Hand-over after the visit to the car body plant

They need a floor-standing six-axis industrial robot arm for spot welding and heavy handling. People can't hold a welding gun or a floor panel of this weight on position for three shifts. With the other plants that asked, we should plan on 1,500 a year.

What it must do:
- Carry 120 kg. The load's centre lies up to 200 mm ahead of the tool face and 150 mm off the tool's axis.
- Reach 2.4 m from the turning axis to the wrist centre.
- Turn half a turn each way on its foot. The wrist needs ±300°, ±120° and ±300°.
- Speeds: 100°/s on the three main axes, then 210, 150 and 210°/s in the wrist.
- Take their tools on ISO 9409-1-125-6-M10.

Where it stands:
- Each place has 1.7 m square of plain concrete floor.
- Robots stand back to back. With the arm working forward, nothing behind may sweep more than 850 mm from the turning axis.
- The hall crane lifts 3.2 t, and they want to set down the robot and whatever it stands on in one lift.
- There is weld spatter and dust, and no oil may drip on the bodies.

Safety:
- Every axis holds its load when power fails, and a fitter can free each axis singly from the floor.
- A runaway at full speed and load is caught on the three main axes.
- The line's stop circuit must learn from the robot itself, without the controller, when it faces either of two stations.

It runs from our present cabinet: 400 V drives, 24 V and 12 V, one 46-pin power connector of size 24B and one 12-pin signal connector.

We machine, weld, fold, paint and assemble in house. Foundries, forges, plastics and rubber moulders, heat treaters, platers, and drive and bearing makers are within a day's drive.

## Design

**Reach, and what it does to the shoulder**

I set the shoulder 188 mm ahead of the turning axis and 900 up. The lower arm is 950 long. The wrist centre lies 1,300 ahead of the elbow and 225 above it. With the lower arm 70° forward and the upper arm 9.8° down, the reach is 188 + 893 + 1,319 = 2,400 mm.

That pose is the main load case. I estimate 227 kg for the upper arm with its wrist. With the payload, the elbow loads the shoulder with (227 + 120) × 9.81 × 0.893 = 3,040 N m, before the lower arm's own weight.

The first choice is where axis 3 is driven. A motor and reducer at the elbow weigh about 80 kg and would add 80 × 9.81 × 0.893 = 700 N m. So I put both drives at the shoulder, one in each cheek of the frame. The left one turns the lower arm. The right one turns a 430 mm crank, and a parallel bar takes its angle to the upper arm. The upper arm then keeps its angle to the floor while the lower arm swings. The price is a limit: the controller keeps the two arms within 65° of square.

**Taking the weight off the drives**

The main reducers are cycloidal, 185:1, and carry 3,100 N m, so I rate these axes at 3,000 N m, with 7,000 at peak. With the lower arm's own weight, the shoulder load is well above that and needs balancing. A counterweight on a half-metre lever would weigh 3,040 / (9.81 × 0.5 × sin 70°) = 660 kg and take the lift to about 3.3 t. Springs do it with some 95 kg. Two cans run from pins 270 above the shoulder to the elbow, each with two nested springs, 24.4 N/mm together. At 70° they are 305 mm short of free length, so the pair pulls 14.9 kN on a lever of 270: 4.0 kN m. Over the range, with any load up to 120 kg, I estimate that at most 1,200 N m is left to hold.

Axis 3 gets a counterweight, because the crank stays parallel to the upper arm and the balance holds at every lower arm angle. Its 314 kg, about 0.7 m behind the shoulder, give 2.2 kN m. I estimate at most 1,650 N m left with any load up to 120 kg at the tool face. A centre 250 mm from there adds at most 120 × 9.81 × 0.25 = 294, so no more than 1,944 N m. At 100°/s the 4.5 kW motor still gives 4,500 / 1.745 = 2,580 N m before losses.

The counterweight is a slab 158 thick. Our foundry pours no wall over 60, so it is an iron shell with a 101.6 mm steel plate let in from below. Its back is rounded to 725 about the turning axis, and its upper edge reaches about 740 as the crank turns.

At peak torque and 65° from square, the bar carries 7,000 / (0.43 × cos 65°) = 38.5 kN. The counterweight's pull adds to that and its inertia takes some away; I estimate 44 kN at most. The bar runs on spherical roller bearings, which forgive misalignment between crank and upper arm.

**Turning on the foot**

A crossed-roller ring, 480 × 650, alone carries the frame. The gear set of axis 1 therefore needs no bearing of its own, and the outer ring is tightened once that set has centred the frame. A fixed stop would cost part of the half turn each way, so the stop pin tilts in its pocket. In a runaway it bends at 6.2 kN m through 29°, which absorbs 3.1 kJ, and is then replaced.

The base stands with three M30 bolts on a plate 1,500 square and 50.8 thick. The plate's own weight resists tipping over its nearer edge with 895 × 9.81 × 0.75 = 6.6 kN m, and the payload brings 120 × 9.81 × (2.8 − 0.61) = 2.6. Four M16 anchors are to hold it to the floor when the drives peak or a stop catches an arm; their pull has still to be worked out against what the plant's concrete bears. The plate is wider than our cutting table, so a strip is welded on ahead of the feet.

Cams on two curved rails press a two-plunger switch, one track for each station.

**A wrist with a cable through it**

The worst load lever about axes 4 and 5 is √(400² + 150²) = 427 mm: 503 N m. The cable to the wrist has to pass along axis 4, and the cycloidal units have closed centres. I use two spur stages there, 78.2:1, round a tube shaft with a 73 mm bore. The 10 N m motor gives 782 N m before losses, and I rate the axis at 750. Its taper roller bearings stand about 310 apart, and the front one takes some 7.4 kN from the payload. Axis 5 has two spur stages of 72.4:1, rated at 620 N m. Axis 6 needs 120 × 9.81 × 0.15 = 177 N m, and with a cycloidal unit of 81:1 I rate it at 260.

We can't grind teeth. The large gears are hobbed in tempered 42CrMo4 and induction-hardened on the teeth only, to limit distortion; the pinions are case-hardened. Eccentric bushes with index holes set the play of the last stage, and the motor is pushed over to set the first.

**Making the pieces**

Base, frame, both arms, crank, bar and wrist are nine sand castings in ductile iron. At 1,500 a year patterns are well used, and welded boxes would need many plates joined round each bearing seat. The castings get draft and 3 mm to machine, and most have holes by which they are screwed down on the mill. The two gear covers are cast aluminium. Sheet covers and small plates are laser-cut steel, and shafts are turned. Motors, reducers, bearings, seals and polyurethane dampers are bought.

**Cables**

Power and signals never share a plug. The lower cable lies in a rolling loop round the base's pedestal, which takes up axis 1. The upper cable climbs inside the lower arm and enters the tube shaft from behind, and the arm's length takes the twist. The lead of motor 6 rolls on a tray inside the wrist's left side. A box on the frame holds the measuring board and its battery. Six buttons at the back of the base open one brake each. They take the cabinet's 24 V. For a power failure each robot is to come with a 24 V battery of 2 Ah, which hangs on its charger by the cabinet; battery and plug aren't in the model yet. The power may come back at any moment and the plug carries 400 V, so the fitter first locks the cabinet's main switch off. With all brakes shut, he then pulls the power plug from the base and puts in the battery's, which feeds pins 25 and 27. A main brake draws 0.8 A, so the battery can hold one open for 2 / 0.8 = 2.5 hours.

**Assembly and service**

Base, coupling disc, lower cable and ring go on the plate first, then the frame with gear set 1. The crank's journal slides into the lower arm, and both are hoisted between the cheeks. Shoulder drives follow, then the bar, the upper arm with its gears already set, the elbow bearings, counterweight, balancers and wrist. Boards and covers come last. The stop pin's pivot has a thread by which it is drawn.

**Check against the brief**

The model doesn't yet have the changes that this list asks for before release: its brake buttons still lie within the counterweight's sweep, and three of its stops on axes 2 and 3 still have only one damper, with brackets and lugs at the old spacing, and its stop pin is still too weak for axis 1's peak torque.

- Payload: met on holding torque. Axis 2 holds at most 1,200 and axis 3 at most 1,944 of 3,000 N m, axis 4 503 of 750, axis 5 503 of 620 (117 remain for the tilting housing), axis 6 177 of 260. Stiffness and bearing life are to be tested.
- Reach: met, 2,400 mm.
- Turning and wrist ranges: met, ±180° on the foot and ±300°, ±120° and ±300° in the wrist.
- Speeds: to be tested. The main motors must run at 3,083 rpm.
- Tool face: met, six M10 on a 125 circle, with an 80 H7 recess and a 10 H7 pin hole.
- Floor: met, 1,500 of 1,700 mm square. The plate reaches 890 ahead of the turning axis, so the axis may stand at most 1,700 − 890 = 810 from the back of its place.
- Sweep behind: met, about 740 mm, while the lower arm leans back by less than 20°. Beyond about 30° the upper arm's tail can pass 850, so the controller must bar such poses, and any others that pass the back of the robot's place.
- One lift: met on mass, 2,765 kg. The four M20 eyes carry 1,200 kg each on a straight pull, so it needs a lifting frame that loads them evenly. That frame has still to be designed, and with its slings may weigh 3,200 − 2,765 = 435 kg.
- Holding without power: met. The brakes give 5,920 N m on each main axis, 1,250, 1,010 and 486 in the wrist, all above the loads listed under payload.
- Freeing each axis: not yet met. With the cabinet's 24 V alone, a person pinned in a power failure couldn't be freed; the battery is to see to that. But the buttons lie within the counterweight's sweep, where it can strike the fitter. Before release they need a place clear of that sweep, well over 740 mm from the turning axis; their stand and the cable to it have still to be worked out.
- Runaway: not yet met on any of the three main axes. A damper takes 800 J at half its height and a loaded arm brings 1,200. Three of the stops on axes 2 and 3 have only one damper, which must give 24.5 of its 40 mm. Before release each of these needs a second one facing it, so that both take the same force and together 2 × 800 = 1,600 J. Their brackets and lugs must be set 40 mm further apart and recalculated, and the arms checked for contact over the longer squeeze. These sums leave out the push of a drive that is still on: at its peak, 7,000 × π / 180 = 122 J a degree. On axis 1 the loaded arm alone brings the pin's 3.1 kJ, and the pin bends at 6.2 kN m, so it can't stop a drive that pushes with 7.0. Before release the pin must be made stronger, and its pocket and the frame's nose recalculated for it. All dampers must be recalculated with that push too, and enlarged where they fall short.
- Station signal: met; each cam holds its plunger in over 34°. Within about 5° of two directions, 54° to the left and 126° to the right, the gaps between the rails leave no place for a cam. If a station lies there, both rails are turned on the frame's ten screw holes, which moves the gaps by 360 / 10 = 36° a hole.
- Cabinet connectors: met, with 28 of 46 pins and 12 of 12 in use.
- Cabinet supplies: not shown. A main motor draws 9 A, 22 at peak, the brakes 3.6 A at 24 V, and the measuring board 0.25 A at 12 V; the cabinet's ratings must be compared with these.
- 1,500 a year: our shops' hours for one robot have yet to be added up and set against their capacity.
- Spatter, dust and drips: to be tested. The gear rooms are sealed.
- Three shifts: to be tested, and two cables fall short. Near the ends of axis 1 the lower cable flexes as on a radius of 48 mm where 76 is advised, because the base is low. Motor 6's lead comes down to 21 where 28 is advised. Both are wearing parts; whether the lower one can be changed through the two panel openings at the base's back, without lifting the frame off, is still to be tried. Will the plant change them at intervals set by an endurance test, or do we make the base and the wrist larger?

Two more weak spots are mine. I expect about 0.14 mm of gear play at the tool disc, and 0.21 at the slackest teeth. The frame's right cheek foot and the upper arm's rear prongs are heavy places to feed, so the first castings should be sectioned there.

I need your answer on the cables before the patterns of the base and the wrist are ordered.

design.py (build123d, millimetres) builds the pieces and their assembly, and ends with product, the parts list, where each made piece names the folder of its shop programs. Its other words: bodies: what moves as one, the first standing still; joins: how the copies of a body hold; joints: a tree, each at 0 in the pose drawn; loops: pins that close a linkage; couples: gears, screws, belts and cables; followers: pushed along until they touch; springs: their two ends; order: each copy with the way it comes from, and how far; show: about six seconds of the product at work; stands: false if it is held, hung or bolted down; mounted: what a wall, door or bench holds; pushed: stays until it is moved on; bends: pressed aside as the other moves; yearly: how many are made in a year; spec: the ratings, loads, sizes and flows of such a product; drives: what moves each axis; tools: tool points with their payload; harnesses: wires and cables with their ends, holds and runs, cut to length; tolerances: datums, sizes and fits that matter, by piece. Part 1 of 6:

FILE: design.py
"""Six-axis industrial robot with a parallel bar: 2.4 m reach, 120 kg payload, on its floor plate."""

import math
from collections import defaultdict
from functools import cache
from typing import NamedTuple

from build123d import *


# ---------------------------------------------------------------- kinds of feature

FRONT, BACK, LEFT, RIGHT, UP, DOWN = (1, 0, 0), (-1, 0, 0), (0, 1, 0), (0, -1, 0), (0, 0, 1), (0, 0, -1)
SIDES = (1, -1)  # left, right
OVER = Rot(180, 0, 0)
PITCH = {4: 0.7, 5: 0.8, 6: 1, 8: 1.25, 10: 1.5, 12: 1.75, 16: 2, 20: 2.5, 30: 3.5, 36: 2}
CLEAR = {4: 4.5, 5: 5.5, 6: 6.6, 8: 9, 10: 11, 12: 13.5, 16: 17.5, 20: 22, 30: 35}
HEAD_SEAT = {6: 11, 12: 20, 20: 33}  # DIN 974


class Seat(NamedTuple):
    """A round machined face or bore. Its floor lies at `at`, whose z points out of the metal."""
    at: Location
    d: float
    height: float
    cored: float = 0  # the opening that is there before
    boss: float = 0  # a spigot that is left standing
    fit: bool = False  # finished to size, with a lead-in
    island: float = 0  # the middle that the cutter stays out of


class Flat(NamedTuple):
    """A milled plane face."""
    at: Location
    length: float
    width: float


class Groove(NamedTuple):
    """A snap ring's groove in a bore."""
    at: Location
    d: float
    width: float


class Keyway(NamedTuple):
    """A round-ended slot for a parallel key, DIN 6885 A. Its floor lies at `at`, whose x runs along it."""
    at: Location
    length: float
    width: float
    depth: float
    height: float  # of the key


class Holes(NamedTuple):
    """A pattern of holes in the face at `at`, whose z points out of the metal."""
    at: Location
    points: list
    d: float
    depth: float
    thread: float = 0  # tapped length
    sink: tuple = ()  # counterbore: diameter, depth
    reamed: bool = False
    fine: float = 0  # the pitch of a fine thread
    eased: bool = False  # it stays open, so its mouth is countersunk

    def places(self, lift=0.0):
        return [self.at * Pos(x, y, lift) for x, y in self.points]

    @property
    def pitch(self):
        return self.fine or PITCH[self.d]

    @property
    def drill(self):
        return round(self.d - self.pitch + 0.01, 1) if self.thread else self.d

    @property
    def point(self):
        return 0 if self.thread and self.drill > 30 else self.drill / 2 / math.tan(math.radians(59))


class Spots(NamedTuple):
    """Spot faces for screw heads. They lie at `at`, under the cast skin, and its z points out of the metal."""
    at: Location
    points: list
    d: float
    hole: float = 0  # through which the cutter comes from behind

    def places(self):
        return [self.at * Pos(x, y) for x, y in self.points]


class Turned(NamedTuple):
    """Steps of (diameter, length) along z from 0, outside and in the bore."""
    outside: list
    bore: list = []
    chamfer: float = 0.8
    sharp: float = 0  # the diameter whose edges are left for the hob

    @property
    def length(self):
        return sum(length for _, length in self.outside)


class Teeth(NamedTuple):
    module: float
    count: int
    shift: float
    start: float
    width: float
    backlash: float

    @property
    def tip(self):
        return self.module * (self.count + 2 + 2 * self.shift)


class Motor(NamedTuple):
    name: str
    size: float
    corners: float  # across the bevelled corners
    length: float
    flange: float
    circle: float
    screw: int
    pilot: float
    shaft: tuple  # diameter, length, bore for a pinion's shank
    kg: float
    rating: str


class Bearing(NamedTuple):
    name: str
    kind: str
    bore: float
    outer: float
    width: float
    grams: float
    inner_share: float = 0.5  # of the mass

    @property
    def journal(self):
        """Within m6, or toward the top of k6 for the small bearings."""
        return self.bore + (0.02 if self.bore > 20 else 0.012)

    @property
    def seat(self):
        """N7."""
        return self.outer - 0.02


def on(x, y, z, way=UP):
    """A place whose z points along `way`."""
    return Plane((x, y, z), x_dir=LEFT if way in (FRONT, BACK) else FRONT, z_dir=way).location


def flank(side, x, y, z):
    """A place on the left or right flank, facing outward."""
    return on(x, side * y, z, (0, side, 0))


def polar(radius, angle):
    return radius * math.cos(math.radians(angle)), radius * math.sin(math.radians(angle))


def circle_of(count, d, start=0.5):
    return [polar(d / 2, 360 * (k + start) / count) for k in range(count)]


def corners_of(length, width):
    return [(i * length / 2, j * width / 2) for i, j in ((1, 1), (-1, 1), (-1, -1), (1, -1))]


def tapped(at, points, d, length, eased=False):
    return Holes(at, points, d, length + 3 * PITCH[d], length, eased=eased)


def zero_mark(at):
    """A drilled dot that faces its mate, or a zero plate's notch, when the axis stands at 0"""
    return Holes(at, CENTRE, 3, 1.5)


def mirrored(half):
    """A whole outline from its half on one side of the first axis."""
    return half + [(p[0], -p[1], *p[2:]) for p in half[::-1] if p[1]]


def outline(at, corners, inset=0.0):
    """A sketch through corners (x, y) or (x, y, radius)."""
    with BuildSketch(Plane(at)) as sketch:
        area = sum(a[0] * b[1] - a[1] * b[0] for a, b in zip(corners, corners[1:] + corners[:1]))
        Polygon(*[c[:2] for c in (corners if area > 0 else corners[::-1])], align=None)
        for x, y, radius in (c for c in corners if len(c) > 2):
            fillet(sketch.vertices().sort_by_distance((x, y, 0))[0], radius)
        if inset:
            offset(amount=-inset, kind=Kind.INTERSECTION)
    return sketch.sketch


def oblong(x0, x1, y0, y1, radius=0):
    return [(x, y, radius) if radius else (x, y) for x, y in ((x0, y0), (x1, y0), (x1, y1), (x0, y1))]


def panel(length, width, radius=6):
    return oblong(-length / 2, length / 2, -width / 2, width / 2, radius)


def along_rim(corners, inset, count, start=0.0):
    """Evenly spaced points just inside an outline."""
    rim = outline(Pos(), corners, inset).face().outer_wire()
    return [(round(p.X, 1), round(p.Y, 1)) for p in (rim.position_at((k + start) / count) for k in range(count))]


def turned_over(points):
    return [(p[0], -p[1], *p[2:]) for p in points]


CENTRE = [(0, 0)]

# ---------------------------------------------------------------- axes
# Each link is built in its own frame: x forward, y to the robot's left, z up.

SHOULDER_X, SHOULDER_Z = 188, 900
LOWER_ARM = 950
CRANK = 430
ELBOW_RISE = 225
UPPER_ARM = 1300
TOOL_FACE = 200
POSE = {1: 0, 2: 15, 3: 22.5, 4: -55, 5: 55, 6: 0}
RANGE = {1: (-180, 180), 2: (-70, 70), 3: (-28, 105), 4: (-300, 300), 5: (-120, 120), 6: (-300, 300)}
STOCK, SPOT = 3, 2  # machining allowance on castings, and that of their spot faces
# Castings have 6.8 holes through their webs and floors, by which they are screwed down on the mill
DRAFT = 1.5
LEAD_IN, RIM_BREAK = 0.8, 0.5
EARTH_BOSS, EARTH_RISE, BOSS_STOCK = 22, 3, 0.5  # each earth screw stands on a boss that is ground flat and bright
SHEET = 3.04
RUBBER_SHEET, SQUEEZED = 1, 0.85  # the gaskets on milled faces, free and under their screws
SPONGE, GASKET_STOP, GASKET_STOP_D = 6, 4, 10  # those on cast faces are closed-cell sponge, squeezed by a third down to sleeves round the screws

# ---------------------------------------------------------------- bought units

MAIN_MOTOR = Motor("Main motor", 155, 166, 245, 208, 186, 10, 130, (32, 50, 0), 23, "4.5 kW, 20 N m, brake 32 N m")
ROLL_MOTOR = Motor("Axis 4 motor", 140, 150, 270, 186, 165, 8, 80, (24, 17, 12), 14, "2.8 kW, 10 N m, brake 16 N m")
TILT_MOTOR = Motor("Axis 5 motor", 105, 105, 232, 134, 120, 8, 80, (24, 17, 12), 8.6, "1.8 kW, 9 N m, brake 14 N m")
DISC_MOTOR = Motor("Axis 6 motor", 90, 90, 150, 114, 102, 6, 60, (14, 25, 0), 4, "1.1 kW, 4 N m, brake 6 N m")
MOTOR_FLANGE, MOTOR_CAP, SOCKET_GAP = 14, 56, 26
MAIN_RATIO, DISC_RATIO = 185, 81

# Main reducers: z = 0 is the seat of the case's flange, and z points to the motor.
CASE_D, CASE_FLANGE, CASE_PILOT, CASE_COLLAR, CASE_TOP, CASE_FOOT, CASE_BORE = 386, 22, 320, 330, 34, -50, 250
OUTPUT_FACE, OUTPUT_TOP, OUTPUT_SPIGOT, HUB_RELIEF = -75, 20, 140, 132
CASE_BOLTS, PLATE_BOLTS, OUTPUT_BOLTS = circle_of(20, 360), circle_of(8, 284), circle_of(8, 200)
MOTOR_PLATE = 20
CARRIER_FLOAT = 1  # each way along axis 1, whose reducer has no bearing of its own
# A ring under the case of axis 1 carries the shaft seal that keeps its grease in; the lip runs on the output's ground rim
GEAR_SET_SEAL, CARRIER_D, CARRIER_THICK, CARRIER_BORE, CARRIER_RECESS = (CASE_BORE, 280, 15), 354, 25.4, 268, 8
CARRIER_FACE, CARRIER_THREADS = on(0, 0, CARRIER_THICK - CARRIER_RECESS), tapped(on(0, 0, CASE_FOOT, DOWN), circle_of(12, 300), 6, 15)
CARRIER = {
    "holding holes": Holes(on(0, 0, CARRIER_THICK), circle_of(6, 336), 6.8, CARRIER_THICK + 1),
    "case register": Seat(CARRIER_FACE, CASE_PILOT, CARRIER_RECESS, cored=CARRIER_BORE, fit=True),
    "seal bore": Seat(CARRIER_FACE * Pos(0, 0, -GEAR_SET_SEAL[2]), *GEAR_SET_SEAL[1:], cored=CARRIER_BORE, fit=True),
    "screw holes": Holes(CARRIER_FACE, CARRIER_THREADS.points, CLEAR[6], CARRIER_THICK - CARRIER_RECESS + 1),
}

SLEW_BORE, SLEW_SPLIT, SLEW_D, SLEW_RING, SLEW_STEP = 480, 564, 650, 50, 5  # axis 1 bearing
SLEW_INNER_BOLTS, SLEW_OUTER_BOLTS, SLEW_PLAY = circle_of(18, 516), circle_of(18, 612), 0.2

SHOULDER_BEARING = Bearing("Shoulder bearing", "sealed spherical roller bearing BS2-2212-2RS C4, greased for life", 60, 110, 34, 1300)
ELBOW_BEARING = Bearing("Elbow bearing", "taper roller bearing 32013X", 65, 100, 23, 640)
BAR_BEARING = Bearing("Bar bearing", "spherical roller bearing 22210 K", 50, 90, 23, 600)
EYE_BEARING = Bearing("Balancer bearing", "maintenance-free spherical plain bearing GE35", 35, 55, 25, 230)
FRONT_BEARING = Bearing("Front tube bearing", "taper roller bearing 32928", 140, 190, 32, 2550)
REAR_BEARING = Bearing("Rear tube bearing", "taper roller bearing 32920", 100, 140, 25, 1150)
GEAR_BEARING = Bearing("Gear bearing", "cylindrical roller bearing NJ204", 20, 47, 14, 110, 0.25)  # up to 11 kN at peak torque
NJ_TRACK, NJ_RIB, NJ_LAND, NJ_ROLLER, NJ_END_PLAY = 26.5, 29.7, 38.8, 9, 0.1  # its inner track and rib, the bore of its outer ribs, the rollers' length
TILT_BEARING = Bearing("Tilt bearing", "angular contact ball bearing 71820", 100, 125, 13, 310)

# ---------------------------------------------------------------- floor plate and base

PLATE, PLATE_SIZE, PLATE_MIDDLE = 50.8, 1500, 140
PLATE_CORNER, EDGE_BREAK = 5, 1.5  # flame-cut corners are round, and the edges are ground back
# The plate is wider than the cutting table, so a strip is welded on ahead of all three feet, from below in a V
PLATE_SEAM, WELD_ROOT, WELD_BEVEL = 630, 3, 30
WELD_MOUTH = (PLATE - WELD_ROOT) * math.tan(math.radians(WELD_BEVEL))
PLATE_EYES = Holes(on(PLATE_MIDDLE, 0, 0), corners_of(1240, 1370), 20, PLATE + 8, PLATE + 5)
PLATE_ANCHORS = Holes(on(PLATE_MIDDLE, 0, 0), corners_of(1380, 1400), CLEAR[16], PLATE + 2)
FOOT_BOLTS, FOOT_HEIGHT, FOOT_PAD = circle_of(3, 960, 0), 100, 76
PLATE_THREADS = Holes(Pos(), FOOT_BOLTS, 30, PLATE + 10, PLATE + 7)
PLATE_DOWELS = Holes(Pos(), mirrored([(-200, 378)]), 16, 28, reamed=True)  # they locate the base

BASE_R, BASE_TOP, BASE_WALL, BASE_FLOOR, BASE_DECK, BASE_HALF, BASE_COVE = 450, 270, 16, 20, 20, 461, 25
BASE_FLANK = [polar(BASE_R, 84), (-120, BASE_HALF), (-190, BASE_HALF), (-190, 375), (-285, 372), (-535, 262)]
FOOT_FRONT, FOOT_REAR, FOOT_HALF, FOOT_RIB = 525, -285, 66, 16
DECK_NOTCHES = [Rot(0, 0, angle) * on(BASE_R, 0, BASE_TOP + 1, FRONT) for angle in (-20, 98)]
SLEW_Z, BASE_MOUTH, PEDESTAL_Z, PEDESTAL_D = 285, 464, 183, 250
SLOPE = Pos(-488, 0, 165) * Rot(0, -66, 0)  # the sloping back; its x runs uphill
PANEL, PANEL_WINDOW, PANEL_SCREWS = panel(184, 184), panel(140, 140, 12), corners_of(162, 162) + circle_of(4, 162, 0)
SOCKET_PANEL, BRAKE_PANEL = SLOPE * Pos(0, 145, 0), SLOPE * Pos(0, -145, 0)
POWER_SOCKET, SIGNAL_SOCKET, POWER_SCREWS, SIGNAL_SCREWS = (0, 30), (20, -38), corners_of(130, 32), corners_of(30, 30)
BRAKE_BOARD, BRAKE_BOARD_SCREWS = (110, 100), corners_of(98, 88)
BUTTONS, BUTTON_HOLE, BUTTON_PINS = [(x, y) for x in (30, 0) for y in (-26, 0, 26)], 13.6, 5.08
BOARD, STANDOFF = 1.6, 12
STOP_X, STOP_Z, STOP_D, STOP_PIVOT, STOP_MOUTH, STOP_BOSS = -450, 200, 34, 12, 73, 102  # the stop pin and its pocket
SWITCH_R, SWITCH_PLATE = 425, 6.35
SWITCH_AT = Rot(0, 0, -126) * Pos(SWITCH_R, 0, BASE_TOP)
LOOP_ANGLE, LOOP_R = 207, 214  # the two clips of the cable loop


def hub_cuts(at):
    """The face that a reducer's output is bolted to."""
    return {"hub face": Seat(at, 262, STOCK + 1, cored=HUB_RELIEF), "hub register": Seat(at * Pos(0, 0, -6), OUTPUT_SPIGOT, 6, cored=HUB_RELIEF, fit=True),
            "hub threads": tapped(at, OUTPUT_BOLTS, 16, 29)}


BASE = {
    "drains": Holes(on(0, 0, BASE_FLOOR), circle_of(12, 370), 6.8, BASE_FLOOR),
    **{f"foot {k + 1}": Seat(on(x, y, 0, DOWN), FOOT_PAD + 8, STOCK + 1) for k, (x, y) in enumerate(FOOT_BOLTS)},
    "bearing seat": Seat(on(0, 0, SLEW_Z), 590, 5, boss=SLEW_BORE - SLEW_PLAY, fit=True),
    "bearing threads": tapped(on(0, 0, SLEW_Z), SLEW_INNER_BOLTS, 12, 27),
    **hub_cuts(on(0, 0, PEDESTAL_Z) * Rot(0, 0, 22.5)),
    "foot holes": Holes(on(0, 0, FOOT_HEIGHT), FOOT_BOLTS, CLEAR[30], FOOT_HEIGHT + 5),
    "foot dowels": Holes(on(0, 0, 5, DOWN), PLATE_DOWELS.points, 16.1, 24, reamed=True),
    "stop pocket": Holes(on(STOP_X, 0, STOP_Z), CENTRE, STOP_D + 1, 19),
    "stop pivot": Holes(on(STOP_X - STOP_BOSS / 2, 0, STOP_Z, BACK), CENTRE, STOP_PIVOT, 92, reamed=True),
    "stop keeper": tapped(on(STOP_X - STOP_BOSS / 2, 0, STOP_Z + STOP_PIVOT, BACK), CENTRE, 6, 13),
    "socket panel": tapped(SOCKET_PANEL, PANEL_SCREWS, 6, 15),
    "brake panel": tapped(BRAKE_PANEL, PANEL_SCREWS, 6, 15),
    "switch": tapped(SWITCH_AT, [(-28, -62), (-28, 62)], 6, 12),
    "switch lead": Holes(SWITCH_AT, [(-22, -125)], 19, BASE_DECK + 2),
    "zero plate": tapped(on(418, 0, BASE_TOP), [(-8, -18), (-8, 18)], 6, 12),
    "clip": tapped(Rot(0, 0, LOOP_ANGLE) * Pos(LOOP_R, 0, BASE_FLOOR + 10), CENTRE, 6, 15),
    "earth": tapped(Rot(0, 0, 122) * Pos(200, 0, BASE_FLOOR + 10), CENTRE, 6, 15),
    "clip at the entry": tapped(Rot(0, 0, LOOP_ANGLE - 32) * Pos(LOOP_R, 0, BASE_FLOOR + 10), CENTRE, 6, 15),
}
COUPLING_DISC = Turned([(OUTPUT_SPIGOT - 0.08, 5), (245, 40)], [(60, 39), (OUTPUT_SPIGOT, 6)])
COUPLING = {
    "drains": Holes(on(0, 0, COUPLING_DISC.length - 6), circle_of(4, 110), 6.8, 40),
    "pedestal": Holes(on(0, 0, COUPLING_DISC.length) * Rot(0, 0, 22.5), OUTPUT_BOLTS, CLEAR[16], 40.2, sink=(26, 17)),
    "reducer": Holes(on(0, 0, COUPLING_DISC.length), OUTPUT_BOLTS, 16, 46, 44),
}
# The pin bends at 6.2 kN m, so it takes the 3.1 kJ of a loaded overrun in 29 degrees, with its tip still on the frame's nose
STOP_PIN, STOP_BALL = 195, 16.5
STOP_EYE = Holes(on(STOP_D / 2, 0, STOP_D / 2, FRONT), CENTRE, STOP_PIVOT + 0.3, STOP_D + 1)
# Its pivot ends at the base's back, behind the rim of a washer, and is drawn out by its thread when a bent pin is changed
PIVOT_LENGTH, KEEPER_WASHER = 90, (6.4, 18, 1.6)
PIVOT_THREAD = tapped(on(0, 0, PIVOT_LENGTH), CENTRE, 6, 12)
CABLE_POST = Turned([(18, 125)])
POST = {"stud": tapped(OVER, CENTRE, 10, 18), "clip": tapped(on(0, 0, CABLE_POST.length), CENTRE, 6, 15), "tommy hole": Holes(on(0, 9, 100, LEFT), CENTRE, 6, 20)}

# ---------------------------------------------------------------- frame

FLANGE_R, FLANGE_Z, FLANGE_TOP = 346, SLEW_Z + SLEW_RING + SLEW_STEP, 380
NECK_R, NECK_TOP, NECK_WALL = 245, 530, 23
CHEEK_IN, CHEEK_WEB, CHEEK_OUT, RING_OUT, RING_R = 205, 246, 268, 300, 225
CHEEK = [(-155, 512, 25), (262, 512, 30), (390, 805), (SHOULDER_X, SHOULDER_Z), (20, 1004), (-155, 1004, 35)]
EAR = [(300, 1040), (345, 1150, 32), (415, 1140, 34), (408, 930), (380, 930)]
EAR_THICK, LIFTING_HOLES = 30, [(378, 1108), (-112, 955)]
BOX_BACK, BOX_FRONT, BOX_HALF, BOX_LOW, BOX_TOP, BOX_WALL = 190, 340, 152, 500, 682, 14
DUCT_BACK, DUCT_HALF, DUCT_TOP = -262, 110, 505
NOSE_TIP, NOSE_THICK = 478, 34
NOSE = mirrored([(328, 100), (388, 38, 60), (438, 15, 30), (NOSE_TIP, 15, 8)])
REDUCER_Y = RING_OUT - MOTOR_PLATE - CASE_TOP
HUB_Y = REDUCER_Y + OUTPUT_FACE
REDUCER_1 = on(0, 0, PEDESTAL_Z + 40 - OUTPUT_FACE)
REDUCER_AT = {side: flank(side, SHOULDER_X, REDUCER_Y, SHOULDER_Z) for side in SIDES}
BALANCER_Y, BALANCER_ARM, LUG_OUT = 283, 270, 258
RAIL_R, RAIL_TOP, RAIL_ARC, RAIL_SPACER = 353, 320, 160, 15
RAIL = [(-23, 0), (-23, -26), (23, -26), (23, -20), (17, -20), (17, -15), (23, -15), (23, 0)]  # outward, up
RAIL_SCREWS = [polar(337, 90 + 36 * k) for k in range(-2, 3)]
RAIL_BOSS, FLANGE_BOSS_TOP = 14, FLANGE_TOP + 1  # the screws of rails and bearing stand on low bosses that are ground flat
RAIL_THREADS = tapped(on(0, 0, RAIL_TOP), RAIL_SCREWS, 6, 14)
# Each work station has its own track and plunger: one cam lies on a rail, the other under one. A cam presses its plunger 4 mm in
# over 34 degrees, and is set anywhere along the rails by their row of holes and its slots
CAM_IN, CAM_R, CAM_DWELL, CAM_RAMP, CAM_THICK, PLUNGER_TIP = 350, 384, 34, 4, 4.76, 380
CAM_CIRCLE, CAM_STEP, CAM_SLOT = 360, 8, 7
CAM_SCREWS = mirrored([polar(CAM_CIRCLE, CAM_STEP)])
CAM_THREADS = Holes(on(0, 0, RAIL_TOP), [polar(CAM_CIRCLE, 90 + CAM_STEP * k) for k in range(-9, 10)], 6, 29, 28)
CAM_TRACKS = [Rot(0, 0, 114) * on(0, 0, RAIL_TOP), Rot(0, 0, 294) * on(0, 0, RAIL_TOP + RAIL[1][1], DOWN)]
GLAND_PLATE, GLAND_SCREWS, GLAND_GAP, GLAND_HOLES = (112, 70), corners_of(92, 50), 34, (32, 19)  # the holes pass the motors' plugs
BUSH_HOLE = 45  # so do those of the main cables, one plug at a time
HATCH_D, HATCH_SCREWS = 106, circle_of(3, 62, 0.25)
BOX_COVER, BOX_COVER_SHEET, BOX_COVER_SCREWS = panel(2 * BOX_HALF + 8, BOX_TOP - BOX_LOW, 10), 4.76, corners_of(2 * BOX_HALF - BOX_WALL, BOX_TOP - BOX_LOW - 40)
BOX_ROOM, BOX_INSIDE = panel(2 * (BOX_HALF - BOX_WALL), BOX_TOP - BOX_LOW - 2 * BOX_WALL, 24), on(BOX_BACK + BOX_WALL, 0, (BOX_LOW + BOX_TOP) / 2, FRONT)
# The box is shut: its back wall has a row of grommets for the signal leads, and under it the couplers for the power of axes 4 to 6
BOX_ENTRIES, COUPLER_HEAD, COUPLER_STUB = [22 + 32 * k for k in range(4)], 5, 10
MEASURING_BOARD, MEASURING_BOARD_SCREWS = (130, 120), corners_of(118, 108)
HOOD = [(BOX_BACK, 655), (BOX_BACK, 604), (-86, 604), (-228, DUCT_TOP), (DUCT_BACK + 1, DUCT_TOP)]  # motor cover, from the side
HOOD_HALF, HOOD_SHEET, HOOD_RADIUS, HOOD_HOLE = 105, 1.52, 2, 7.5
# A damper gives 4 kN a millimetre, and so takes 800 J at half its height; a loaded arm at full speed brings 1,200 J
DAMPER_PAD, DAMPER, DAMPER_PLATE, DAMPER_SCREWS, DAMPER_Y = (80, 60), 40, 4, [(-24, 0), (24, 0)], 165
DAMPER_LAND = panel(DAMPER_PAD[0] + 4, DAMPER_PAD[1] + 1, 4)
ZERO_PAD, ZERO_2 = oblong(-20, 8, -30, 30, 6), -36


def at_shoulder(angle):
    return Pos(SHOULDER_X, 0, SHOULDER_Z) * Rot(0, angle, 0)


# Stop faces on lugs of the lower arm and the crank; z points into the lug. Their levers are 148 or more: under 10 MPa at peak torque.
# The counterweight has little room over the frame's flange, so two dampers stop the rising upper arm in 3.3 degrees, short of CRANK_FREE
STOP_FACES = {
    2: [Pos(-160, DAMPER_Y, 172) * Rot(0, 90, 0), Pos(-92, DAMPER_Y, 196) * Rot(0, 198, 0)],
    3: [*(Pos(-318, -DAMPER_Y, -116) * Rot(0, 9, 0) * Pos(way * (DAMPER_PAD[0] / 2 + 1), 0) for way in SIDES), Pos(-188, -DAMPER_Y, 108) * Rot(0, 163, 0)],
}
STOP_ANGLES = {2: (RANGE[2][0] - 2, RANGE[2][1] + 2), 3: (RANGE[3][0] - 0.5, RANGE[3][0] - 0.5, RANGE[3][1] + 2)}  # where each meets its damper
CRANK_FREE = -32.5  # so far no metal meets
STOP_LUG_Y = 194
FRAME_DAMPERS = [at_shoulder(angle) * face * Pos(0, 0, -DAMPER) for axis, faces in STOP_FACES.items() for angle, face in zip(STOP_ANGLES[axis], faces)]
EAR_BRACKET, WEB_BRACKET = (CHEEK_IN + EAR_THICK - 6, 24, 40), (CHEEK_WEB + 2, 24, 58)  # root, depth at the tip and at the root
BRACKETS = [(CHEEK_WEB + 2, 24, 80), EAR_BRACKET, WEB_BRACKET, WEB_BRACKET, EAR_BRACKET]
FLANGE_PADS, FLANGE_PAD = [Rot(0, 0, angle) * Pos(280, 0, FLANGE_TOP) for angle in (90, 200)], (22, 84, 9)
CHEEK_PLUGS = [flank(-1, 290, CHEEK_OUT, 680), *(at_shoulder(angle) * Pos(0, -250, RING_R) for angle in (67, 79))]
CRANK_ZERO = (-240, 55)  # a 10 mm pin passes the right cheek into the crank when axis 3 stands at 0
FRAME = {
    "rail holes": Holes(on(0, 0, FLANGE_BOSS_TOP), RAIL_SCREWS + turned_over(RAIL_SCREWS), CLEAR[6], 49),
    "bearing seat": Seat(on(0, 0, FLANGE_Z, DOWN), SLEW_D + SLEW_PLAY, 5, cored=568, fit=True, island=500),
    "bearing holes": Holes(on(0, 0, FLANGE_Z, DOWN), SLEW_OUTER_BOLTS, CLEAR[12], FLANGE_BOSS_TOP - FLANGE_Z + 1),
    "head seats of the bearing": Spots(on(0, 0, FLANGE_BOSS_TOP), SLEW_OUTER_BOLTS, HEAD_SEAT[12]),
    "head seats of the rails": Spots(on(0, 0, FLANGE_BOSS_TOP), RAIL_SCREWS + turned_over(RAIL_SCREWS), RAIL_BOSS),
    "reducer 1 face": Seat(REDUCER_1 * Pos(0, 0, CASE_FLANGE) * OVER, 400, STOCK + 1, cored=CASE_COLLAR - 6),
    "reducer 1 bore": Seat(REDUCER_1 * Pos(0, 0, CASE_TOP + 2) * OVER, CASE_COLLAR, 14, cored=CASE_COLLAR - 6, fit=True),
    "reducer 1 threads": tapped(REDUCER_1 * Pos(0, 0, CASE_FLANGE) * OVER, CASE_BOLTS, 12, 22),
    "loop post": tapped(Rot(0, 0, LOOP_ANGLE) * on(LOOP_R, 0, FLANGE_Z + 3, DOWN), CENTRE, 10, 18),
    "floor posts": tapped(on(0, 0, FLANGE_TOP), [(14, 184), polar(184, 220)], 10, 18),
    "floor earth": tapped(on(*polar(184, 202), FLANGE_TOP + EARTH_RISE), CENTRE, 6, 15),
    "floor bush": Holes(on(-LOOP_R, 0, FLANGE_TOP), CENTRE, BUSH_HOLE, 40),
    "roof bush": Holes(on(275, 15, BOX_TOP), CENTRE, BUSH_HOLE, BOX_WALL + 2),
    "box cover": tapped(on(BOX_FRONT, 0, (BOX_LOW + BOX_TOP) / 2, FRONT), BOX_COVER_SCREWS, 6, 15),
    "box grommets": Holes(BOX_INSIDE, [(y, -5) for y in BOX_ENTRIES], GLAND_HOLES[1], BOX_WALL + 1),
    "box couplers": Holes(BOX_INSIDE, [(y, -41) for y in BOX_ENTRIES[1:]], 20, BOX_WALL + 5, BOX_WALL + 3, fine=1.5),
    "box earth": Holes(BOX_INSIDE * Pos(18, -60, EARTH_RISE), CENTRE, 6, 20, 19),
    "board": Holes(on(BOX_BACK + BOX_WALL, -68, 592, FRONT), MEASURING_BOARD_SCREWS, 4, 17, 16),
    "battery": Holes(on(BOX_BACK + BOX_WALL, 88, 618, FRONT), CENTRE, 6, 17, 16),
    "hood front": Holes(on(BOX_BACK, 0, 640, BACK), [(-45, 0), (45, 0)], 6, 17, 16),
    "hood rear": tapped(on(DUCT_BACK + 10, 0, DUCT_TOP), [(0, -45), (0, 45)], 6, 13),
    "hatch": tapped(flank(1, -66, CHEEK_OUT + 5, 725), HATCH_SCREWS, 6, 15),
    "zero plate": tapped(at_shoulder(ZERO_2) * Pos(0, 226, RING_R + 8) * Rot(0, 0, -90), [(-8, -18), (-8, 18)], 6, 12),
    "zero mark": zero_mark(on(NOSE_TIP, 0, FLANGE_Z + 2, FRONT)),
    "zero pin": Holes(flank(-1, SHOULDER_X + CRANK_ZERO[0], CHEEK_OUT, SHOULDER_Z + CRANK_ZERO[1]), CENTRE, 10.1, CHEEK_OUT - CHEEK_IN + 2),
    **{f"damper {k + 1}": tapped(at, DAMPER_SCREWS, 8, 15) for k, at in enumerate(FRAME_DAMPERS)},
}
for side, hand in zip(SIDES, ("left", "right")):
    lug = flank(side, SHOULDER_X, LUG_OUT, SHOULDER_Z + BALANCER_ARM)
    FRAME |= {
        f"{hand} recess": Seat(REDUCER_AT[side] * Pos(0, 0, STOCK), CASE_D + 6, RING_OUT - REDUCER_Y - STOCK, cored=CASE_D),
        f"{hand} face": Seat(REDUCER_AT[side], CASE_D + 6, STOCK + 1, cored=CASE_PILOT - 6),
        f"{hand} bore": Seat(REDUCER_AT[side] * Pos(0, 0, -42), CASE_PILOT, 42, cored=CASE_PILOT - 6, fit=True),
        f"{hand} threads": tapped(REDUCER_AT[side], CASE_BOLTS, 12, 22),
        f"holding holes {hand}": Holes(flank(side, 0, CHEEK_OUT, 0), [(x, -side * z) for x, z in ((-110, 565), (-110, 880), (115, 565), (50, 565), (-110, 640), (-110, 820))], 6.8, 25, eased=True),
        f"{hand} lug face": Seat(lug, 84, STOCK + 1),
        f"{hand} lug bore": Seat(lug * Pos(0, 0, -55), 40, 55, fit=True),
        f"gland plate {hand}": Holes(flank(side, SHOULDER_X, CHEEK_OUT + 5, 618), GLAND_SCREWS, 8, 31, 30),
    }
MOTOR_PLATE_CUTS = {
    "grease ports": Holes(on(0, 0, MOTOR_PLATE - 4), circle_of(2, 228, 0), 8, 19, 18),
    "joint face": Seat(OVER, CASE_COLLAR + 4, 5, boss=CASE_BORE - 0.01, fit=True),
    "motor face": Seat(on(0, 0, MOTOR_PLATE), 214, STOCK + 1, cored=MAIN_MOTOR.pilot - 8),
    "motor bore": Seat(on(0, 0, -1), MAIN_MOTOR.pilot, MOTOR_PLATE + 1, cored=MAIN_MOTOR.pilot - 8, fit=True),
    "motor threads": Holes(on(0, 0, MOTOR_PLATE), circle_of(4, MAIN_MOTOR.circle), 10, 22.5, 22),
    "screw holes": Holes(on(0, 0, MOTOR_PLATE - 4), PLATE_BOLTS, CLEAR[10], 18, sink=(18, 4)),
}
BALANCER_PIN = Turned([(40.07, 50), (46, 5), (41, 7.5), (35, 40)])

# ---------------------------------------------------------------- lower arm

ARM_ROWS = [(40, -150, 158, 130), (200, -160, 146, 130), (330, -128, 132, 130), (660, -90, 90, 130), (770, -77, 79, 153), (812, -72, 75, 153)]  # z, back, front, half width
ARM_WALL, ARM_CREST, ARM_FLOOR = 13, 6, 190
ARM_HUB_R, ARM_HUB_IN = 160, 60
FORK_IN, FORK_OUT, FORK_R, ELBOW_SEAT = 112, 153, 68, 124
SUPPORT_OUT, SUPPORT_SEAT = 130, 46  # the crank's bearings
ARM_LUG = [(-160, 218, 4), (-52, 183, 4), (-66, 146, 10), (-122, 162, 8), (-124, 126, 10), (-160, 126, 4)]
# The bar's eyes and clamps fold into a channel in the arm's back. At FOLD either side of square the crank meets the lower pair of dampers,
# or the upper arm the upper pair, on a lever of 300; each pair takes 1,200 J in 3.3 degrees, and no metal meets before 70
CHANNEL_X, CHANNEL_HALF, CHANNEL_TOP = -86, 104, 606
FOLD, FOLD_Y = 66, 70
LOWER_SEAT, UPPER_SEAT = Pos(CHANNEL_X, 0, 302) * Rot(0, -90, 0), Pos(-100, 0, 653) * Rot(0, -75.5, 0)
LOWER_DAMPERS, UPPER_DAMPERS = ([seat * Pos(0, side * FOLD_Y) for side in SIDES] for seat in (LOWER_SEAT, UPPER_SEAT))
ROOF_PLATE, ROOF_PLATE_THICK = panel(130, 196, 12), 4.76
FLANK_PLATE, FLANK_RECESS = panel(92, 36), 9  # it is sunk, so that its screws pass the frame's damper
ARM = {
    "equipment holes left": Holes(flank(1, 0, 130, 480), corners_of(80, 240), 8, 18, 17),
    "equipment holes right": Holes(flank(-1, 0, 130, 480), corners_of(80, 240), 8, 18, 17),
    **hub_cuts(flank(1, 0, HUB_Y, 0)),
    "right support bore": Seat(flank(-1, 0, SUPPORT_SEAT - 3, 0), SHOULDER_BEARING.outer, SUPPORT_OUT - SUPPORT_SEAT + 3, cored=98, fit=True),  # the rings float; the reducers locate both links
    "floor bush": Holes(on(20, 15, ARM_FLOOR - ARM_WALL, DOWN), CENTRE, BUSH_HOLE, ARM_WALL + 2),
    "roof bush": Holes(on(15, 0, ARM_ROWS[-1][0]), CENTRE, BUSH_HOLE, ARM_WALL + 2),
    "earth": tapped(on(15, -76, ARM_ROWS[-1][0] + ROOF_PLATE_THICK + 1), CENTRE, 6, 13),
    "roof plate": Holes(on(0, 0, ARM_ROWS[-1][0]), corners_of(90, 172), 6, ARM_WALL + 4, ARM_WALL + 3),
    "flank plate": Holes(Pos(66, 0, 258) * Rot(0, 30, 0) * flank(1, 0, ARM_ROWS[1][3] - FLANK_RECESS, 0), [(-32, 0), (32, 0)], 6, ARM_WALL + 4, ARM_WALL + 3),
    **{f"damper {k + 1}": tapped(at, DAMPER_SCREWS, 8, 15) for k, at in enumerate(LOWER_DAMPERS + UPPER_DAMPERS)},
    "zero mark": zero_mark(Rot(0, ZERO_2, 0) * flank(1, 0, STOP_LUG_Y, RING_R + 18)),
}
for side, hand in zip(SIDES, ("left", "right")):
    ARM |= {
        f"{hand} seal bore": Seat(flank(side, 0, FORK_IN - 1, LOWER_ARM), 90, FORK_OUT - FORK_IN + 1, cored=84),
        f"{hand} elbow bore": Seat(flank(side, 0, ELBOW_SEAT, LOWER_ARM), ELBOW_BEARING.seat, FORK_OUT - ELBOW_SEAT, cored=90, fit=True),
    }
ELBOW_SHAFT_Y = 50
# The inner thread is M36x2, the largest tap
ELBOW_SHAFT = Turned([(36, 40), (49.97, 18), (75, 14), (ELBOW_BEARING.journal, 45), (55, 94), (41, 9.5), (35, 40)])
ELBOW_SPANNER_HOLE = Holes(on(0, 27.5, 162, LEFT), CENTRE, 12, 57)  # 750 N m on a pin spanner keep the shoulder shut under the balancer's pull
ELBOW_SPACER = Turned([(78, 5.5)], [(65.2, 5.5)], 0)
ELBOW_SHIM = Turned([(75, 2)], [(65.2, 2)], 0)

# ---------------------------------------------------------------- crank, counterweight and parallel bar

CRANK_R, CRANK_IN, BEAM_HALF, BEAM_SLOT = 185, 138, 85, 39
CRANK_WEB = [(-60, 132), (-387, 34), (-387, -100), (-60, -154)]
# The bar pulls far beside the web, so the web is as thick as its stop lugs are wide. It reaches round the reducer's output and runs out into the disc
CRANK_RECESS, CRANK_RAMP, CRANK_RAMP_AT = CASE_PILOT + 10, 112, Rot(0, -15, 0)
CRANK_BEVEL, CRANK_BEVEL_AT = (-290, -335), Rot(0, 25, 0)  # the web's upper rear corner thins to the disc's thickness, to pass the right balancer
# The block between beam and web spreads toward the web, under the folded lower arm
BLOCK_BACK, BLOCK_FILLET = [(-386, 6), (-386, -95)], 12
BLOCK_HEAD, BLOCK_FOOT = [(-291, -92, 15), (-291, -53, 15), *BLOCK_BACK], [(-240, -116, 15), (-240, -85, 15), *BLOCK_BACK]
WEIGHT_EDGE, WEIGHT_SLOPE = (-505, -110), 33
WEIGHT_AT = Pos(WEIGHT_EDGE[0], 0, WEIGHT_EDGE[1]) * Rot(0, WEIGHT_SLOPE, 0) * Rot(0, 0, 180)  # the counterweight's front edge; its x runs up the slope
BEAM = [(-290, -93, 15), (-290, -52, 15), (-404, 52, 40), (-759, 55), (-517, -102)]
BEAM_POCKET = [(-230, 30), (-400, -68, 40), (-490, -68, 40), (-735, 62), (-735, 120), (-230, 120)]
CRANK_POCKET, CRANK_POCKET_D = flank(-1, -346, 0, -56), 36  # it cores out the block between web and beam
WEIGHT_HALF, WEIGHT_TOP, WEIGHT_THICK, TAIL_SWING = 400, -3, 158, 725
WEIGHT_NOTCH, WEIGHT_NOTCH_HALF = Pos(390, 0, WEIGHT_TOP) * Rot(0, 14, 0), 46  # the folded bar lies in it
WEIGHT_PAD, WEIGHT_BOLTS, WEIGHT_FLANGE, SEAT_RELIEF = Pos(178, 0, 0), corners_of(124, 216), 25, 6
SHELL_BOLTS, BALLAST_BOLTS = ([(x, y) for x, y in WEIGHT_BOLTS if way * x < 0] for way in SIDES)
# The foundry pours no wall over 60, so the counterweight's heart is a slab of plate, let in from below
BALLAST, BALLAST_THICK, BALLAST_GAP = mirrored([(146, 128, 30), (34, 226, 20), (34, 364, 20), (246, 364, 20), (335, 190, 100), (364, 60, 100)]), 101.6, 3
BALLAST_AT = Pos(0, 0, -53)
BALLAST_THREADS = tapped(WEIGHT_PAD, BALLAST_BOLTS, 20, 40)
BAR_EYE_R, BAR_HALF, BAR_WAIST, BAR_SHAFT_D = 58, 35, 36, 45
BAR_SHAFT = Turned([(BAR_SHAFT_D, 154)])
CLAMP_WIDTH, CLAMP_DROP, CLAMP_SCREWS = 38.1, 32, [(-36, 0), (36, 0)]
CLAMP_POCKET = (104, 79)  # in each cheek of the crank: length, outer side
# The journal is pressed in from the reducer's side, and its sunk flange is screwed to the crank: the joint opens at 4 kN m, and bears 1.5
JOURNAL_FACE, JOURNAL_FLANGE, JOURNAL_PILOT, JOURNAL_BOLTS = flank(-1, 0, 149, 0), 15, 16, circle_of(10, 104)
CRANK_CUTS = {
    "disc holes": Holes(flank(-1, 0, HUB_Y - 5, 0), [(155, 0), (0, 155)], 6.8, 32),
    "web holes": Holes(flank(-1, 0, STOP_LUG_Y, 0), [(-225, 25), (-200, -65)], 6.8, STOP_LUG_Y - CRANK_IN + 4),
    "zero pin": Holes(flank(-1, CRANK_ZERO[0], STOP_LUG_Y, CRANK_ZERO[1]), CENTRE, 10.1, 15),
    **hub_cuts(flank(-1, 0, HUB_Y, 0)),
    "hub threads": Holes(flank(-1, 0, HUB_Y, 0), OUTPUT_BOLTS, 16, 43, 42),
    "right journal face": Seat(JOURNAL_FACE, HUB_RELIEF - 2, STOCK + 1, cored=54),
    "right journal bore": Seat(JOURNAL_FACE * Pos(0, 0, -JOURNAL_PILOT - 1), 62, JOURNAL_PILOT + 1, cored=54, fit=True),
    "right journal threads": Holes(JOURNAL_FACE, JOURNAL_BOLTS, 8, JOURNAL_PILOT + 4, JOURNAL_PILOT + 3),
    "weight seat": Flat(WEIGHT_AT * WEIGHT_PAD * OVER, 190, 270),
    "weight holes": Holes(WEIGHT_AT * WEIGHT_PAD * OVER, WEIGHT_BOLTS, CLEAR[20], WEIGHT_FLANGE + 2),
    "weight head seats": Spots(WEIGHT_AT * WEIGHT_PAD * Pos(0, 0, WEIGHT_FLANGE - SPOT), WEIGHT_BOLTS, HEAD_SEAT[20], CLEAR[20]),
}
for side, hand in zip(SIDES, ("left", "right")):
    CRANK_CUTS |= {
        f"{hand} saddle": Seat(flank(side, -CRANK, BEAM_SLOT - 2, 0), BAR_SHAFT_D, BEAM_HALF - BEAM_SLOT + 2, cored=38, fit=True),
        f"clamp threads {hand}": tapped(on(-CRANK, side * (BEAM_SLOT + CLAMP_WIDTH / 2), -1), CLAMP_SCREWS, 12, 22),
    }
WEIGHT = {
    "holding holes": Holes(WEIGHT_PAD * Pos(0, 0, -SEAT_RELIEF), [(0, -100), (0, 100)], 6.8, 52),
    "seat": Flat(WEIGHT_PAD, 190, 270),
    "threads": tapped(WEIGHT_PAD, SHELL_BOLTS, 20, 42),
    "ballast holes": Holes(WEIGHT_PAD, BALLAST_BOLTS, CLEAR[20], 58),
}
CRANK_JOURNAL = Turned([(126, JOURNAL_FLANGE), (62.05, JOURNAL_PILOT), (SHOULDER_BEARING.journal, 89)])
JOURNAL_HOLES = Holes(OVER, JOURNAL_BOLTS, CLEAR[8], JOURNAL_FLANGE + 0.5, sink=(15, 8))
SHOULDER_SLEEVE = Turned([(70, 9.5)], [(60.2, 9.5)], 0)
SLEEVE_CONE, SLEEVE_THREAD, SLEEVE_TAPER = 29, 13, 1 / 12  # adapter sleeve H310
BAR = {"holding holes": Holes(on(0, BAR_HALF, LOWER_ARM / 2, LEFT), corners_of(36, LOWER_ARM - 150), 6.8, 2 * BAR_HALF)}
for z, end in ((0, "lower"), (LOWER_ARM, "upper")):
    BAR |= {
        f"left {end} bore": Seat(on(0, -BAR_BEARING.width / 2, z, LEFT), BAR_BEARING.seat, BAR_HALF + BAR_BEARING.width / 2, cored=80, fit=True),
        f"left {end} groove": Groove(on(0, BAR_BEARING.width / 2, z, LEFT), 93.5, 3.15),
        f"right {end} bore": Seat(flank(-1, 0, BAR_HALF - 10, z), BAR_BEARING.seat, 10, cored=80, fit=True),
    }
CLAMP = [(-48, -1), (-48, -CLAMP_DROP), (-26, -CLAMP_DROP), (-18, -44, 10), (18, -44, 10), (26, -CLAMP_DROP), (48, -CLAMP_DROP), (48, -1)]
CLAMP_CUTS = {"saddle": Seat(on(0, 0, -1), BAR_SHAFT_D, CLAMP_WIDTH + 1, cored=38), "holes": Holes(on(0, -1, CLAMP_WIDTH / 2, LEFT), CLAMP_SCREWS, CLEAR[12], CLAMP_DROP)}

# ---------------------------------------------------------------- balancers: z runs from the rod's eye up to the elbow, which is 0

CAN_D, CAN_WALL, CAN_TOP, CAN_END, CAN_LID = 196.85, 4.76, -58, -620, 14
CAN_BORE = 188  # honed for the guide ring
CAN_COLLAR = Turned([(CAN_D, 22)], [(CAN_BORE, 22)])  # the tube is too long for the lathe, so its grooved mouth is welded on
CAN_LENGTH = CAN_TOP - CAN_LID - CAN_END - CAN_COLLAR.length
CAN_GROOVE = Groove(on(0, 0, 8.3, DOWN), 192.2, 2.4)  # the springs hold the cap on a retaining ring
EYE_WIDTH, EYE_R, EYE_NECK, EYE_RING = 38.1, 38, 56, 20
ROD_D, ROD_LENGTH, GUIDE_D = 38.1, 502, 44.45
ROD_GROUND = 38.02  # it leaves room for the chrome, and for the guide bush to close as it is pressed in
WIPER_D, WIPER = 50.8, 6.35
SPRING_STEP = 10  # cap and piston centre each spring on a step of its own
BALANCER_CAP = Turned([(CAN_BORE - 0.5, 12), (138, SPRING_STEP), (98, 17)], [(WIPER_D, WIPER), (GUIDE_D, 39 - WIPER)])
GUIDE_RING = (182.6, 187.6, 9.5)  # bore, diameter, width
PISTON = Turned([(98, 10), (138, SPRING_STEP), (185, 16)], [(ROD_D + 0.1, 18), (21, 18)])
PISTON_GROOVE = (GUIDE_RING[0], 23, 9.7)  # diameter, start, width

SPRINGS = {"Outer spring": (172, 16, 10, 570, 0), "Inner spring": (122, 11, 14, 550, SPRING_STEP)}  # diameter, wire, coils, free length, height of its seats
ELBOW_X, ELBOW_UP = LOWER_ARM * math.sin(math.radians(POSE[2])), LOWER_ARM * math.cos(math.radians(POSE[2])) - BALANCER_ARM
EYE_SPAN, BALANCER_LEAN = math.hypot(ELBOW_X, ELBOW_UP), math.degrees(math.atan2(ELBOW_X, ELBOW_UP))
PISTON_Z, CAP_Z = -EYE_SPAN + EYE_NECK + ROD_LENGTH - 18, CAN_END + CAN_GROOVE.at.position.Z
SPRING_ENDS = {name: (CAP_Z + 12 + step, PISTON_Z + 20 - step) for name, (*_, step) in SPRINGS.items()}


def eye_cuts(at):
    """The seat of a balancer's bearing; `at` is the middle of the eye."""
    half = EYE_RING / 2
    return {"shoulder": Seat(at * Pos(0, 0, -EYE_WIDTH / 2 - 1), 49, EYE_WIDTH + 1),
            "bore": Seat(at * Pos(0, 0, -half), EYE_BEARING.seat, EYE_WIDTH / 2 + half, cored=49, fit=True),
            "groove": Groove(at * Pos(0, 0, half), 58, 2.15)}


HEAD = eye_cuts(on(0, 0, 0, LEFT))
HEAD_NIPPLE = Holes(on(0, -78, CAN_TOP), CENTRE, 6, 23, 21)  # grease for the guide ring
ROD_EYE = {**eye_cuts(Pos()), "thread": Holes(on(0, -EYE_NECK, 0, RIGHT), CENTRE, 20, 36, 26)}
ROD = {"eye": tapped(OVER, CENTRE, 20, 40), "piston": tapped(on(0, 0, ROD_LENGTH), CENTRE, 20, 47)}

# ---------------------------------------------------------------- spur gears of axes 4 and 5
# The play is set against a dial gauge at each gear's tightest tooth, when new and after wear. For the last stage, the eccentric bushes in the housing
# and in the cover are both turned so many holes toward the gear, which keeps the shaft parallel; a hole is 0.03 of play. The housing's bush is
# unscrewed and turned through a hole in the wheel, with all gears in place. For the first stage the motor is then pushed over in its seat.
# The large gears are hobbed in tempered steel and only their teeth are hardened, which leaves them within 0.04 of run-out, and the pinions within 0.02.
# Round a turn the play is then 0.02 to 0.08 in the last mesh and 0.07 to 0.13 in the first: 0.14 at the tool disc, and 0.21 at the slackest teeth.
# At peak torque the flanks bear 1470 MPa at most, at rated torque 980.

PRESSURE_ANGLE, FIRST_PLAY, LAST_PLAY = 25, 0.1, 0.05  # no machine here grinds teeth, so the flanks stay as hobbed
PINION_TEETH, SHAFT_TEETH = Teeth(1.25, 12, 0.25, 28, 22, FIRST_PLAY / 2), Teeth(2.5, 14, 0.25, 36, 46, LAST_PLAY / 2)
ROLL_WHEEL_TEETH, ROLL_GEAR_TEETH = Teeth(1.25, 124, -0.25, 0, 18, FIRST_PLAY / 2), Teeth(2.5, 106, -0.25, 30, 42, LAST_PLAY / 2)
TILT_WHEEL_TEETH, TILT_GEAR_TEETH = Teeth(1.25, 156, -0.25, 0, 18, FIRST_PLAY / 2), Teeth(2.5, 78, -0.25, 0, 42, LAST_PLAY / 2)
MOTOR_SHIFT = 0.3  # each way


def centres(a, b):
    return a.module * (a.count + b.count) / 2


ROLL_IDLER = centres(SHAFT_TEETH, ROLL_GEAR_TEETH)
ROLL_INPUT = ROLL_IDLER + centres(PINION_TEETH, ROLL_WHEEL_TEETH)
TILT_IDLER = centres(SHAFT_TEETH, TILT_GEAR_TEETH)
TILT_INPUT = TILT_IDLER + centres(PINION_TEETH, TILT_WHEEL_TEETH)
MOTOR_PINION = Turned([(12.04, 28), (PINION_TEETH.tip, 22)], [], 0.4, PINION_TEETH.tip)
INTERMEDIATE_SHAFT = Turned([(GEAR_BEARING.journal, 14), (28.05, 22), (SHAFT_TEETH.tip, SHAFT_TEETH.width), (25, 3), (GEAR_BEARING.journal, 14)], [], 0.4, SHAFT_TEETH.tip)
WHEEL_KEY = Keyway(Pos(10, 0, 25) * Rot(0, 90, 0), 18, 8, 4, 7)
WHEEL_BORE = [(74, 3), (28, 17)]  # the recess passes over the screws of the eccentric bush
ROLL_WHEEL = Turned([(ROLL_WHEEL_TEETH.tip, 18), (44, 2)], WHEEL_BORE, 0.4, ROLL_WHEEL_TEETH.tip)
TILT_WHEEL = Turned([(TILT_WHEEL_TEETH.tip, 18), (44, 2)], WHEEL_BORE, 0.4, TILT_WHEEL_TEETH.tip)
ROLL_WHEEL_HOLES = Holes(on(0, 0, 18), circle_of(6, 78), 30, 20)
TILT_WHEEL_HOLES = ROLL_WHEEL_HOLES._replace(points=ROLL_WHEEL_HOLES.points + circle_of(6, 136, 0))
ROLL_GEAR = Turned([(116, 30), (ROLL_GEAR_TEETH.tip, 42)], [(92, 41), (170, 8), (224, 23)], 0.5, ROLL_GEAR_TEETH.tip)
PULLER_THREADS = Holes(on(0, 0, 41), circle_of(2, 150), 10, 15, 14)
TILT_GEAR = Turned([(TILT_GEAR_TEETH.tip, 42)], [(168, 12), (60, 10), (168, 20)], 0.5, TILT_GEAR_TEETH.tip)
TILT_GEAR_HOLES = Holes(on(0, 0, 22), circle_of(8, 79), CLEAR[10], 12)
ECCENTRIC, ECCENTRIC_D, ECCENTRIC_FLANGE, ECCENTRIC_SEAT, IDLER_BOSS = 0.15, 54, 71, 11.5, 76
ECCENTRIC_BUSH = Turned([(ECCENTRIC_D - 0.01, ECCENTRIC_SEAT - 0.2), (ECCENTRIC_FLANGE, GEAR_BEARING.width - ECCENTRIC_SEAT)], [(44, GEAR_BEARING.width - 0.2)], 0.3)
INDEX_HOLES = [polar(31.5, 12 * k - 90) for k in range(-6, 7)]  # on the side to which the bore is offset
ECCENTRIC_CUTS = {"bore": Seat(on(0, -ECCENTRIC, -1), GEAR_BEARING.seat, ECCENTRIC_BUSH.length + 1, cored=44, fit=True),
                  "index holes": Holes(on(0, 0, ECCENTRIC_BUSH.length), INDEX_HOLES, CLEAR[4], 3)}
FAR_BUSH, FAR_BEARING = (Pos(0, 0, INTERMEDIATE_SHAFT.length + room) * Rot(0, 180, 0) for room in (0.3, 0))


def bush_cuts(name, at, d=IDLER_BOSS + 4):
    """The seat of an eccentric bush, the face under its flange, and the threads of its two screws."""
    face = at * Pos(0, 0, ECCENTRIC_SEAT)
    return {f"{name} face": Seat(face, d, STOCK + 1, cored=48), f"{name} bore": Seat(at, ECCENTRIC_D, ECCENTRIC_SEAT, cored=46, fit=True),
            f"{name} relief": Seat(at * Pos(0, 0, -1), 40, ECCENTRIC_SEAT + 1), "index threads": tapped(face, INDEX_HOLES[5:8:2], 4, 9)}


# ---------------------------------------------------------------- upper arm: x along axis 4, from above the elbow

BARREL, BARREL_CORNER, BARREL_WALL, BARREL_FRONT = 244, 92, 8, 105
GEARBOX_FRONT, GEARBOX_JOINT, GEAR_COVER, GASKET = -252, -328, 44, 0.5
GEARBOX = [(160, 163, 152), (-235, 150, 45), (-312, 72, 45), (-312, -102, 35), (-215, -140, 80), (160, -172, 152)]  # y, z
LUG_FACE, PRONG_IN, PRONG_OUT = 108, 45, 85
# The webs' lower edges carry the bar's thrust from the prongs to the lugs, so the holding holes keep clear of them, and the prongs' roots are filleted
WEB_OUT, WEB_THICK, WEB_HOLES, PRONG_FILLET = PRONG_OUT + 4, 20, [*corners_of(104, 30), (28, 0)], 12
WEB_TOP, WEB_HEIGHT, WEB_RAMP, WEB_LAP = -85, 118, (-128, -110), 11  # a web thins where it laps its lug, so that the two make no heavy place
ROLL_ANGLE = 174
ROLL_TRAIN = on(GEARBOX_FRONT + 2, 0, 0, BACK) * Rot(0, 0, ROLL_ANGLE)  # on the motor's face: x toward the motor, z into the gearbox
ROLL_MOTOR_AT = ROLL_TRAIN * Pos(ROLL_INPUT, 0, 0) * Rot(0, 0, 6) * OVER
ROLL_BUSH = ROLL_TRAIN * Pos(ROLL_IDLER, ECCENTRIC, 6)
GEARBOX_RIM = on(GEARBOX_JOINT, 0, 0, BACK)
GEARBOX_SCREWS, GEARBOX_DOWELS = along_rim(turned_over(GEARBOX), 8, 12), along_rim(turned_over(GEARBOX), 8, 2, 1 / 12)
FRONT_SEAT, REAR_SEAT = 46, -237
REAR_WEB, REAR_HUB = -246, 164  # the rear bearing's hub stands on a web, which is cored out from the barrel
BARREL_RAILS = [on(-55, 72, BARREL / 2 + 4), flank(1, -55, BARREL / 2 + 4, -80)]  # cast strips that take extra equipment
HOUSING = {
    "oil plugs": Holes(on(GEARBOX_FRONT, 0, 0, FRONT), [(-215, 112), (-135, 118), (-125, -112)], 8, 14, 13),
    "zero plate": tapped(on(BARREL_FRONT - 22, 0, BARREL / 2 + 4), BASE["zero plate"].points, 6, 12),
    "rear face": Flat(GEARBOX_RIM * Pos(-76, 0, 0), 480, 324),
    "rear bearing bore": Seat(on(REAR_SEAT, 0, 0, BACK), REAR_BEARING.seat, 25, cored=126, fit=True),
    **bush_cuts("rear idler", ROLL_BUSH),
    "rear motor bore": Seat(ROLL_TRAIN * Pos(ROLL_INPUT, 0, -4), ROLL_MOTOR.pilot + 2 * MOTOR_SHIFT, 23, cored=72, fit=True),
    "rear cover threads": tapped(GEARBOX_RIM, GEARBOX_SCREWS, 6, 15),
    "rear dowels": Holes(GEARBOX_RIM, GEARBOX_DOWELS, 6, 12, reamed=True),
    "front bearing bore": Seat(on(FRONT_SEAT, 0, 0, FRONT), FRONT_BEARING.seat, BARREL_FRONT - FRONT_SEAT, cored=174, fit=True),
    "front motor face": Seat(ROLL_MOTOR_AT, 190, STOCK + 1, cored=72),
    "front motor threads": Holes(ROLL_MOTOR_AT, circle_of(4, ROLL_MOTOR.circle), 8, 15.5, 13),
    "belly clip": tapped(on(-130, 21, -BARREL / 2 - 14, DOWN), CENTRE, 6, 13),
    "pad threads": tapped(flank(1, 30, BARREL / 2 + 10, 0), corners_of(70, 80), 8, 10, eased=True),
    **{f"pad rail {k + 1}": tapped(at, [(-115, 0), (115, 0)], 8, 10, eased=True) for k, at in enumerate(BARREL_RAILS)},
}
for side, hand in zip(SIDES, ("left", "right")):
    lug, web_face = flank(side, 0, LUG_FACE, -ELBOW_RISE), flank(side, -188, WEB_OUT, -161)
    HOUSING |= {
        f"web holes {hand}": Holes(web_face, WEB_HOLES, 6.8, WEB_THICK + 1, eased=True),
        f"web mouths {hand}": Holes(web_face * on(0, 0, -WEB_THICK, DOWN), WEB_HOLES, 6.8, 2, eased=True),
        f"{hand} lug face": Seat(lug, 96, STOCK + 1),
        f"{hand} shaft thread": Holes(lug, CENTRE, 36, 66, 64),
        f"{hand} shaft seat": Seat(lug * Pos(0, 0, -23), 50, 23, fit=True),
        f"{hand} saddle": Seat(flank(side, -CRANK, PRONG_IN - 1, -ELBOW_RISE), BAR_SHAFT_D, PRONG_OUT - PRONG_IN + 1, cored=38),
        f"clamp threads {hand}": tapped(on(-CRANK, side * (PRONG_IN + PRONG_OUT) / 2, -ELBOW_RISE + 1, DOWN), CLAMP_SCREWS, 12, 22),
        f"set screw {hand}": Holes(on(0, side * 97, -ELBOW_RISE - 52, DOWN), CENTRE, 8, 32, 30),
    }
COVER_BUSH = (GEARBOX_RIM * Pos(0, 0, GASKET)).inverse() * ROLL_BUSH * FAR_BUSH
IDLER_IN_COVER = Pos(COVER_BUSH.position.X, COVER_BUSH.position.Y)
CABLE_COVER = [(-150, 0), (112, 0), (5, 98, 25), (-150, 118)]  # up, rearward
CABLE_COVER_HALF, CABLE_COVER_WALL, CABLE_COVER_SCREWS = 76, 2.5, corners_of(176, 120)
COVER_SKIRT, SKIRT_STEP = [(56, -20), (116, 60, 10), (220, 60), (220, -20)], 4  # each side steps out toward the cable's mouth: down, rearward
COVER_FLANGE = 12
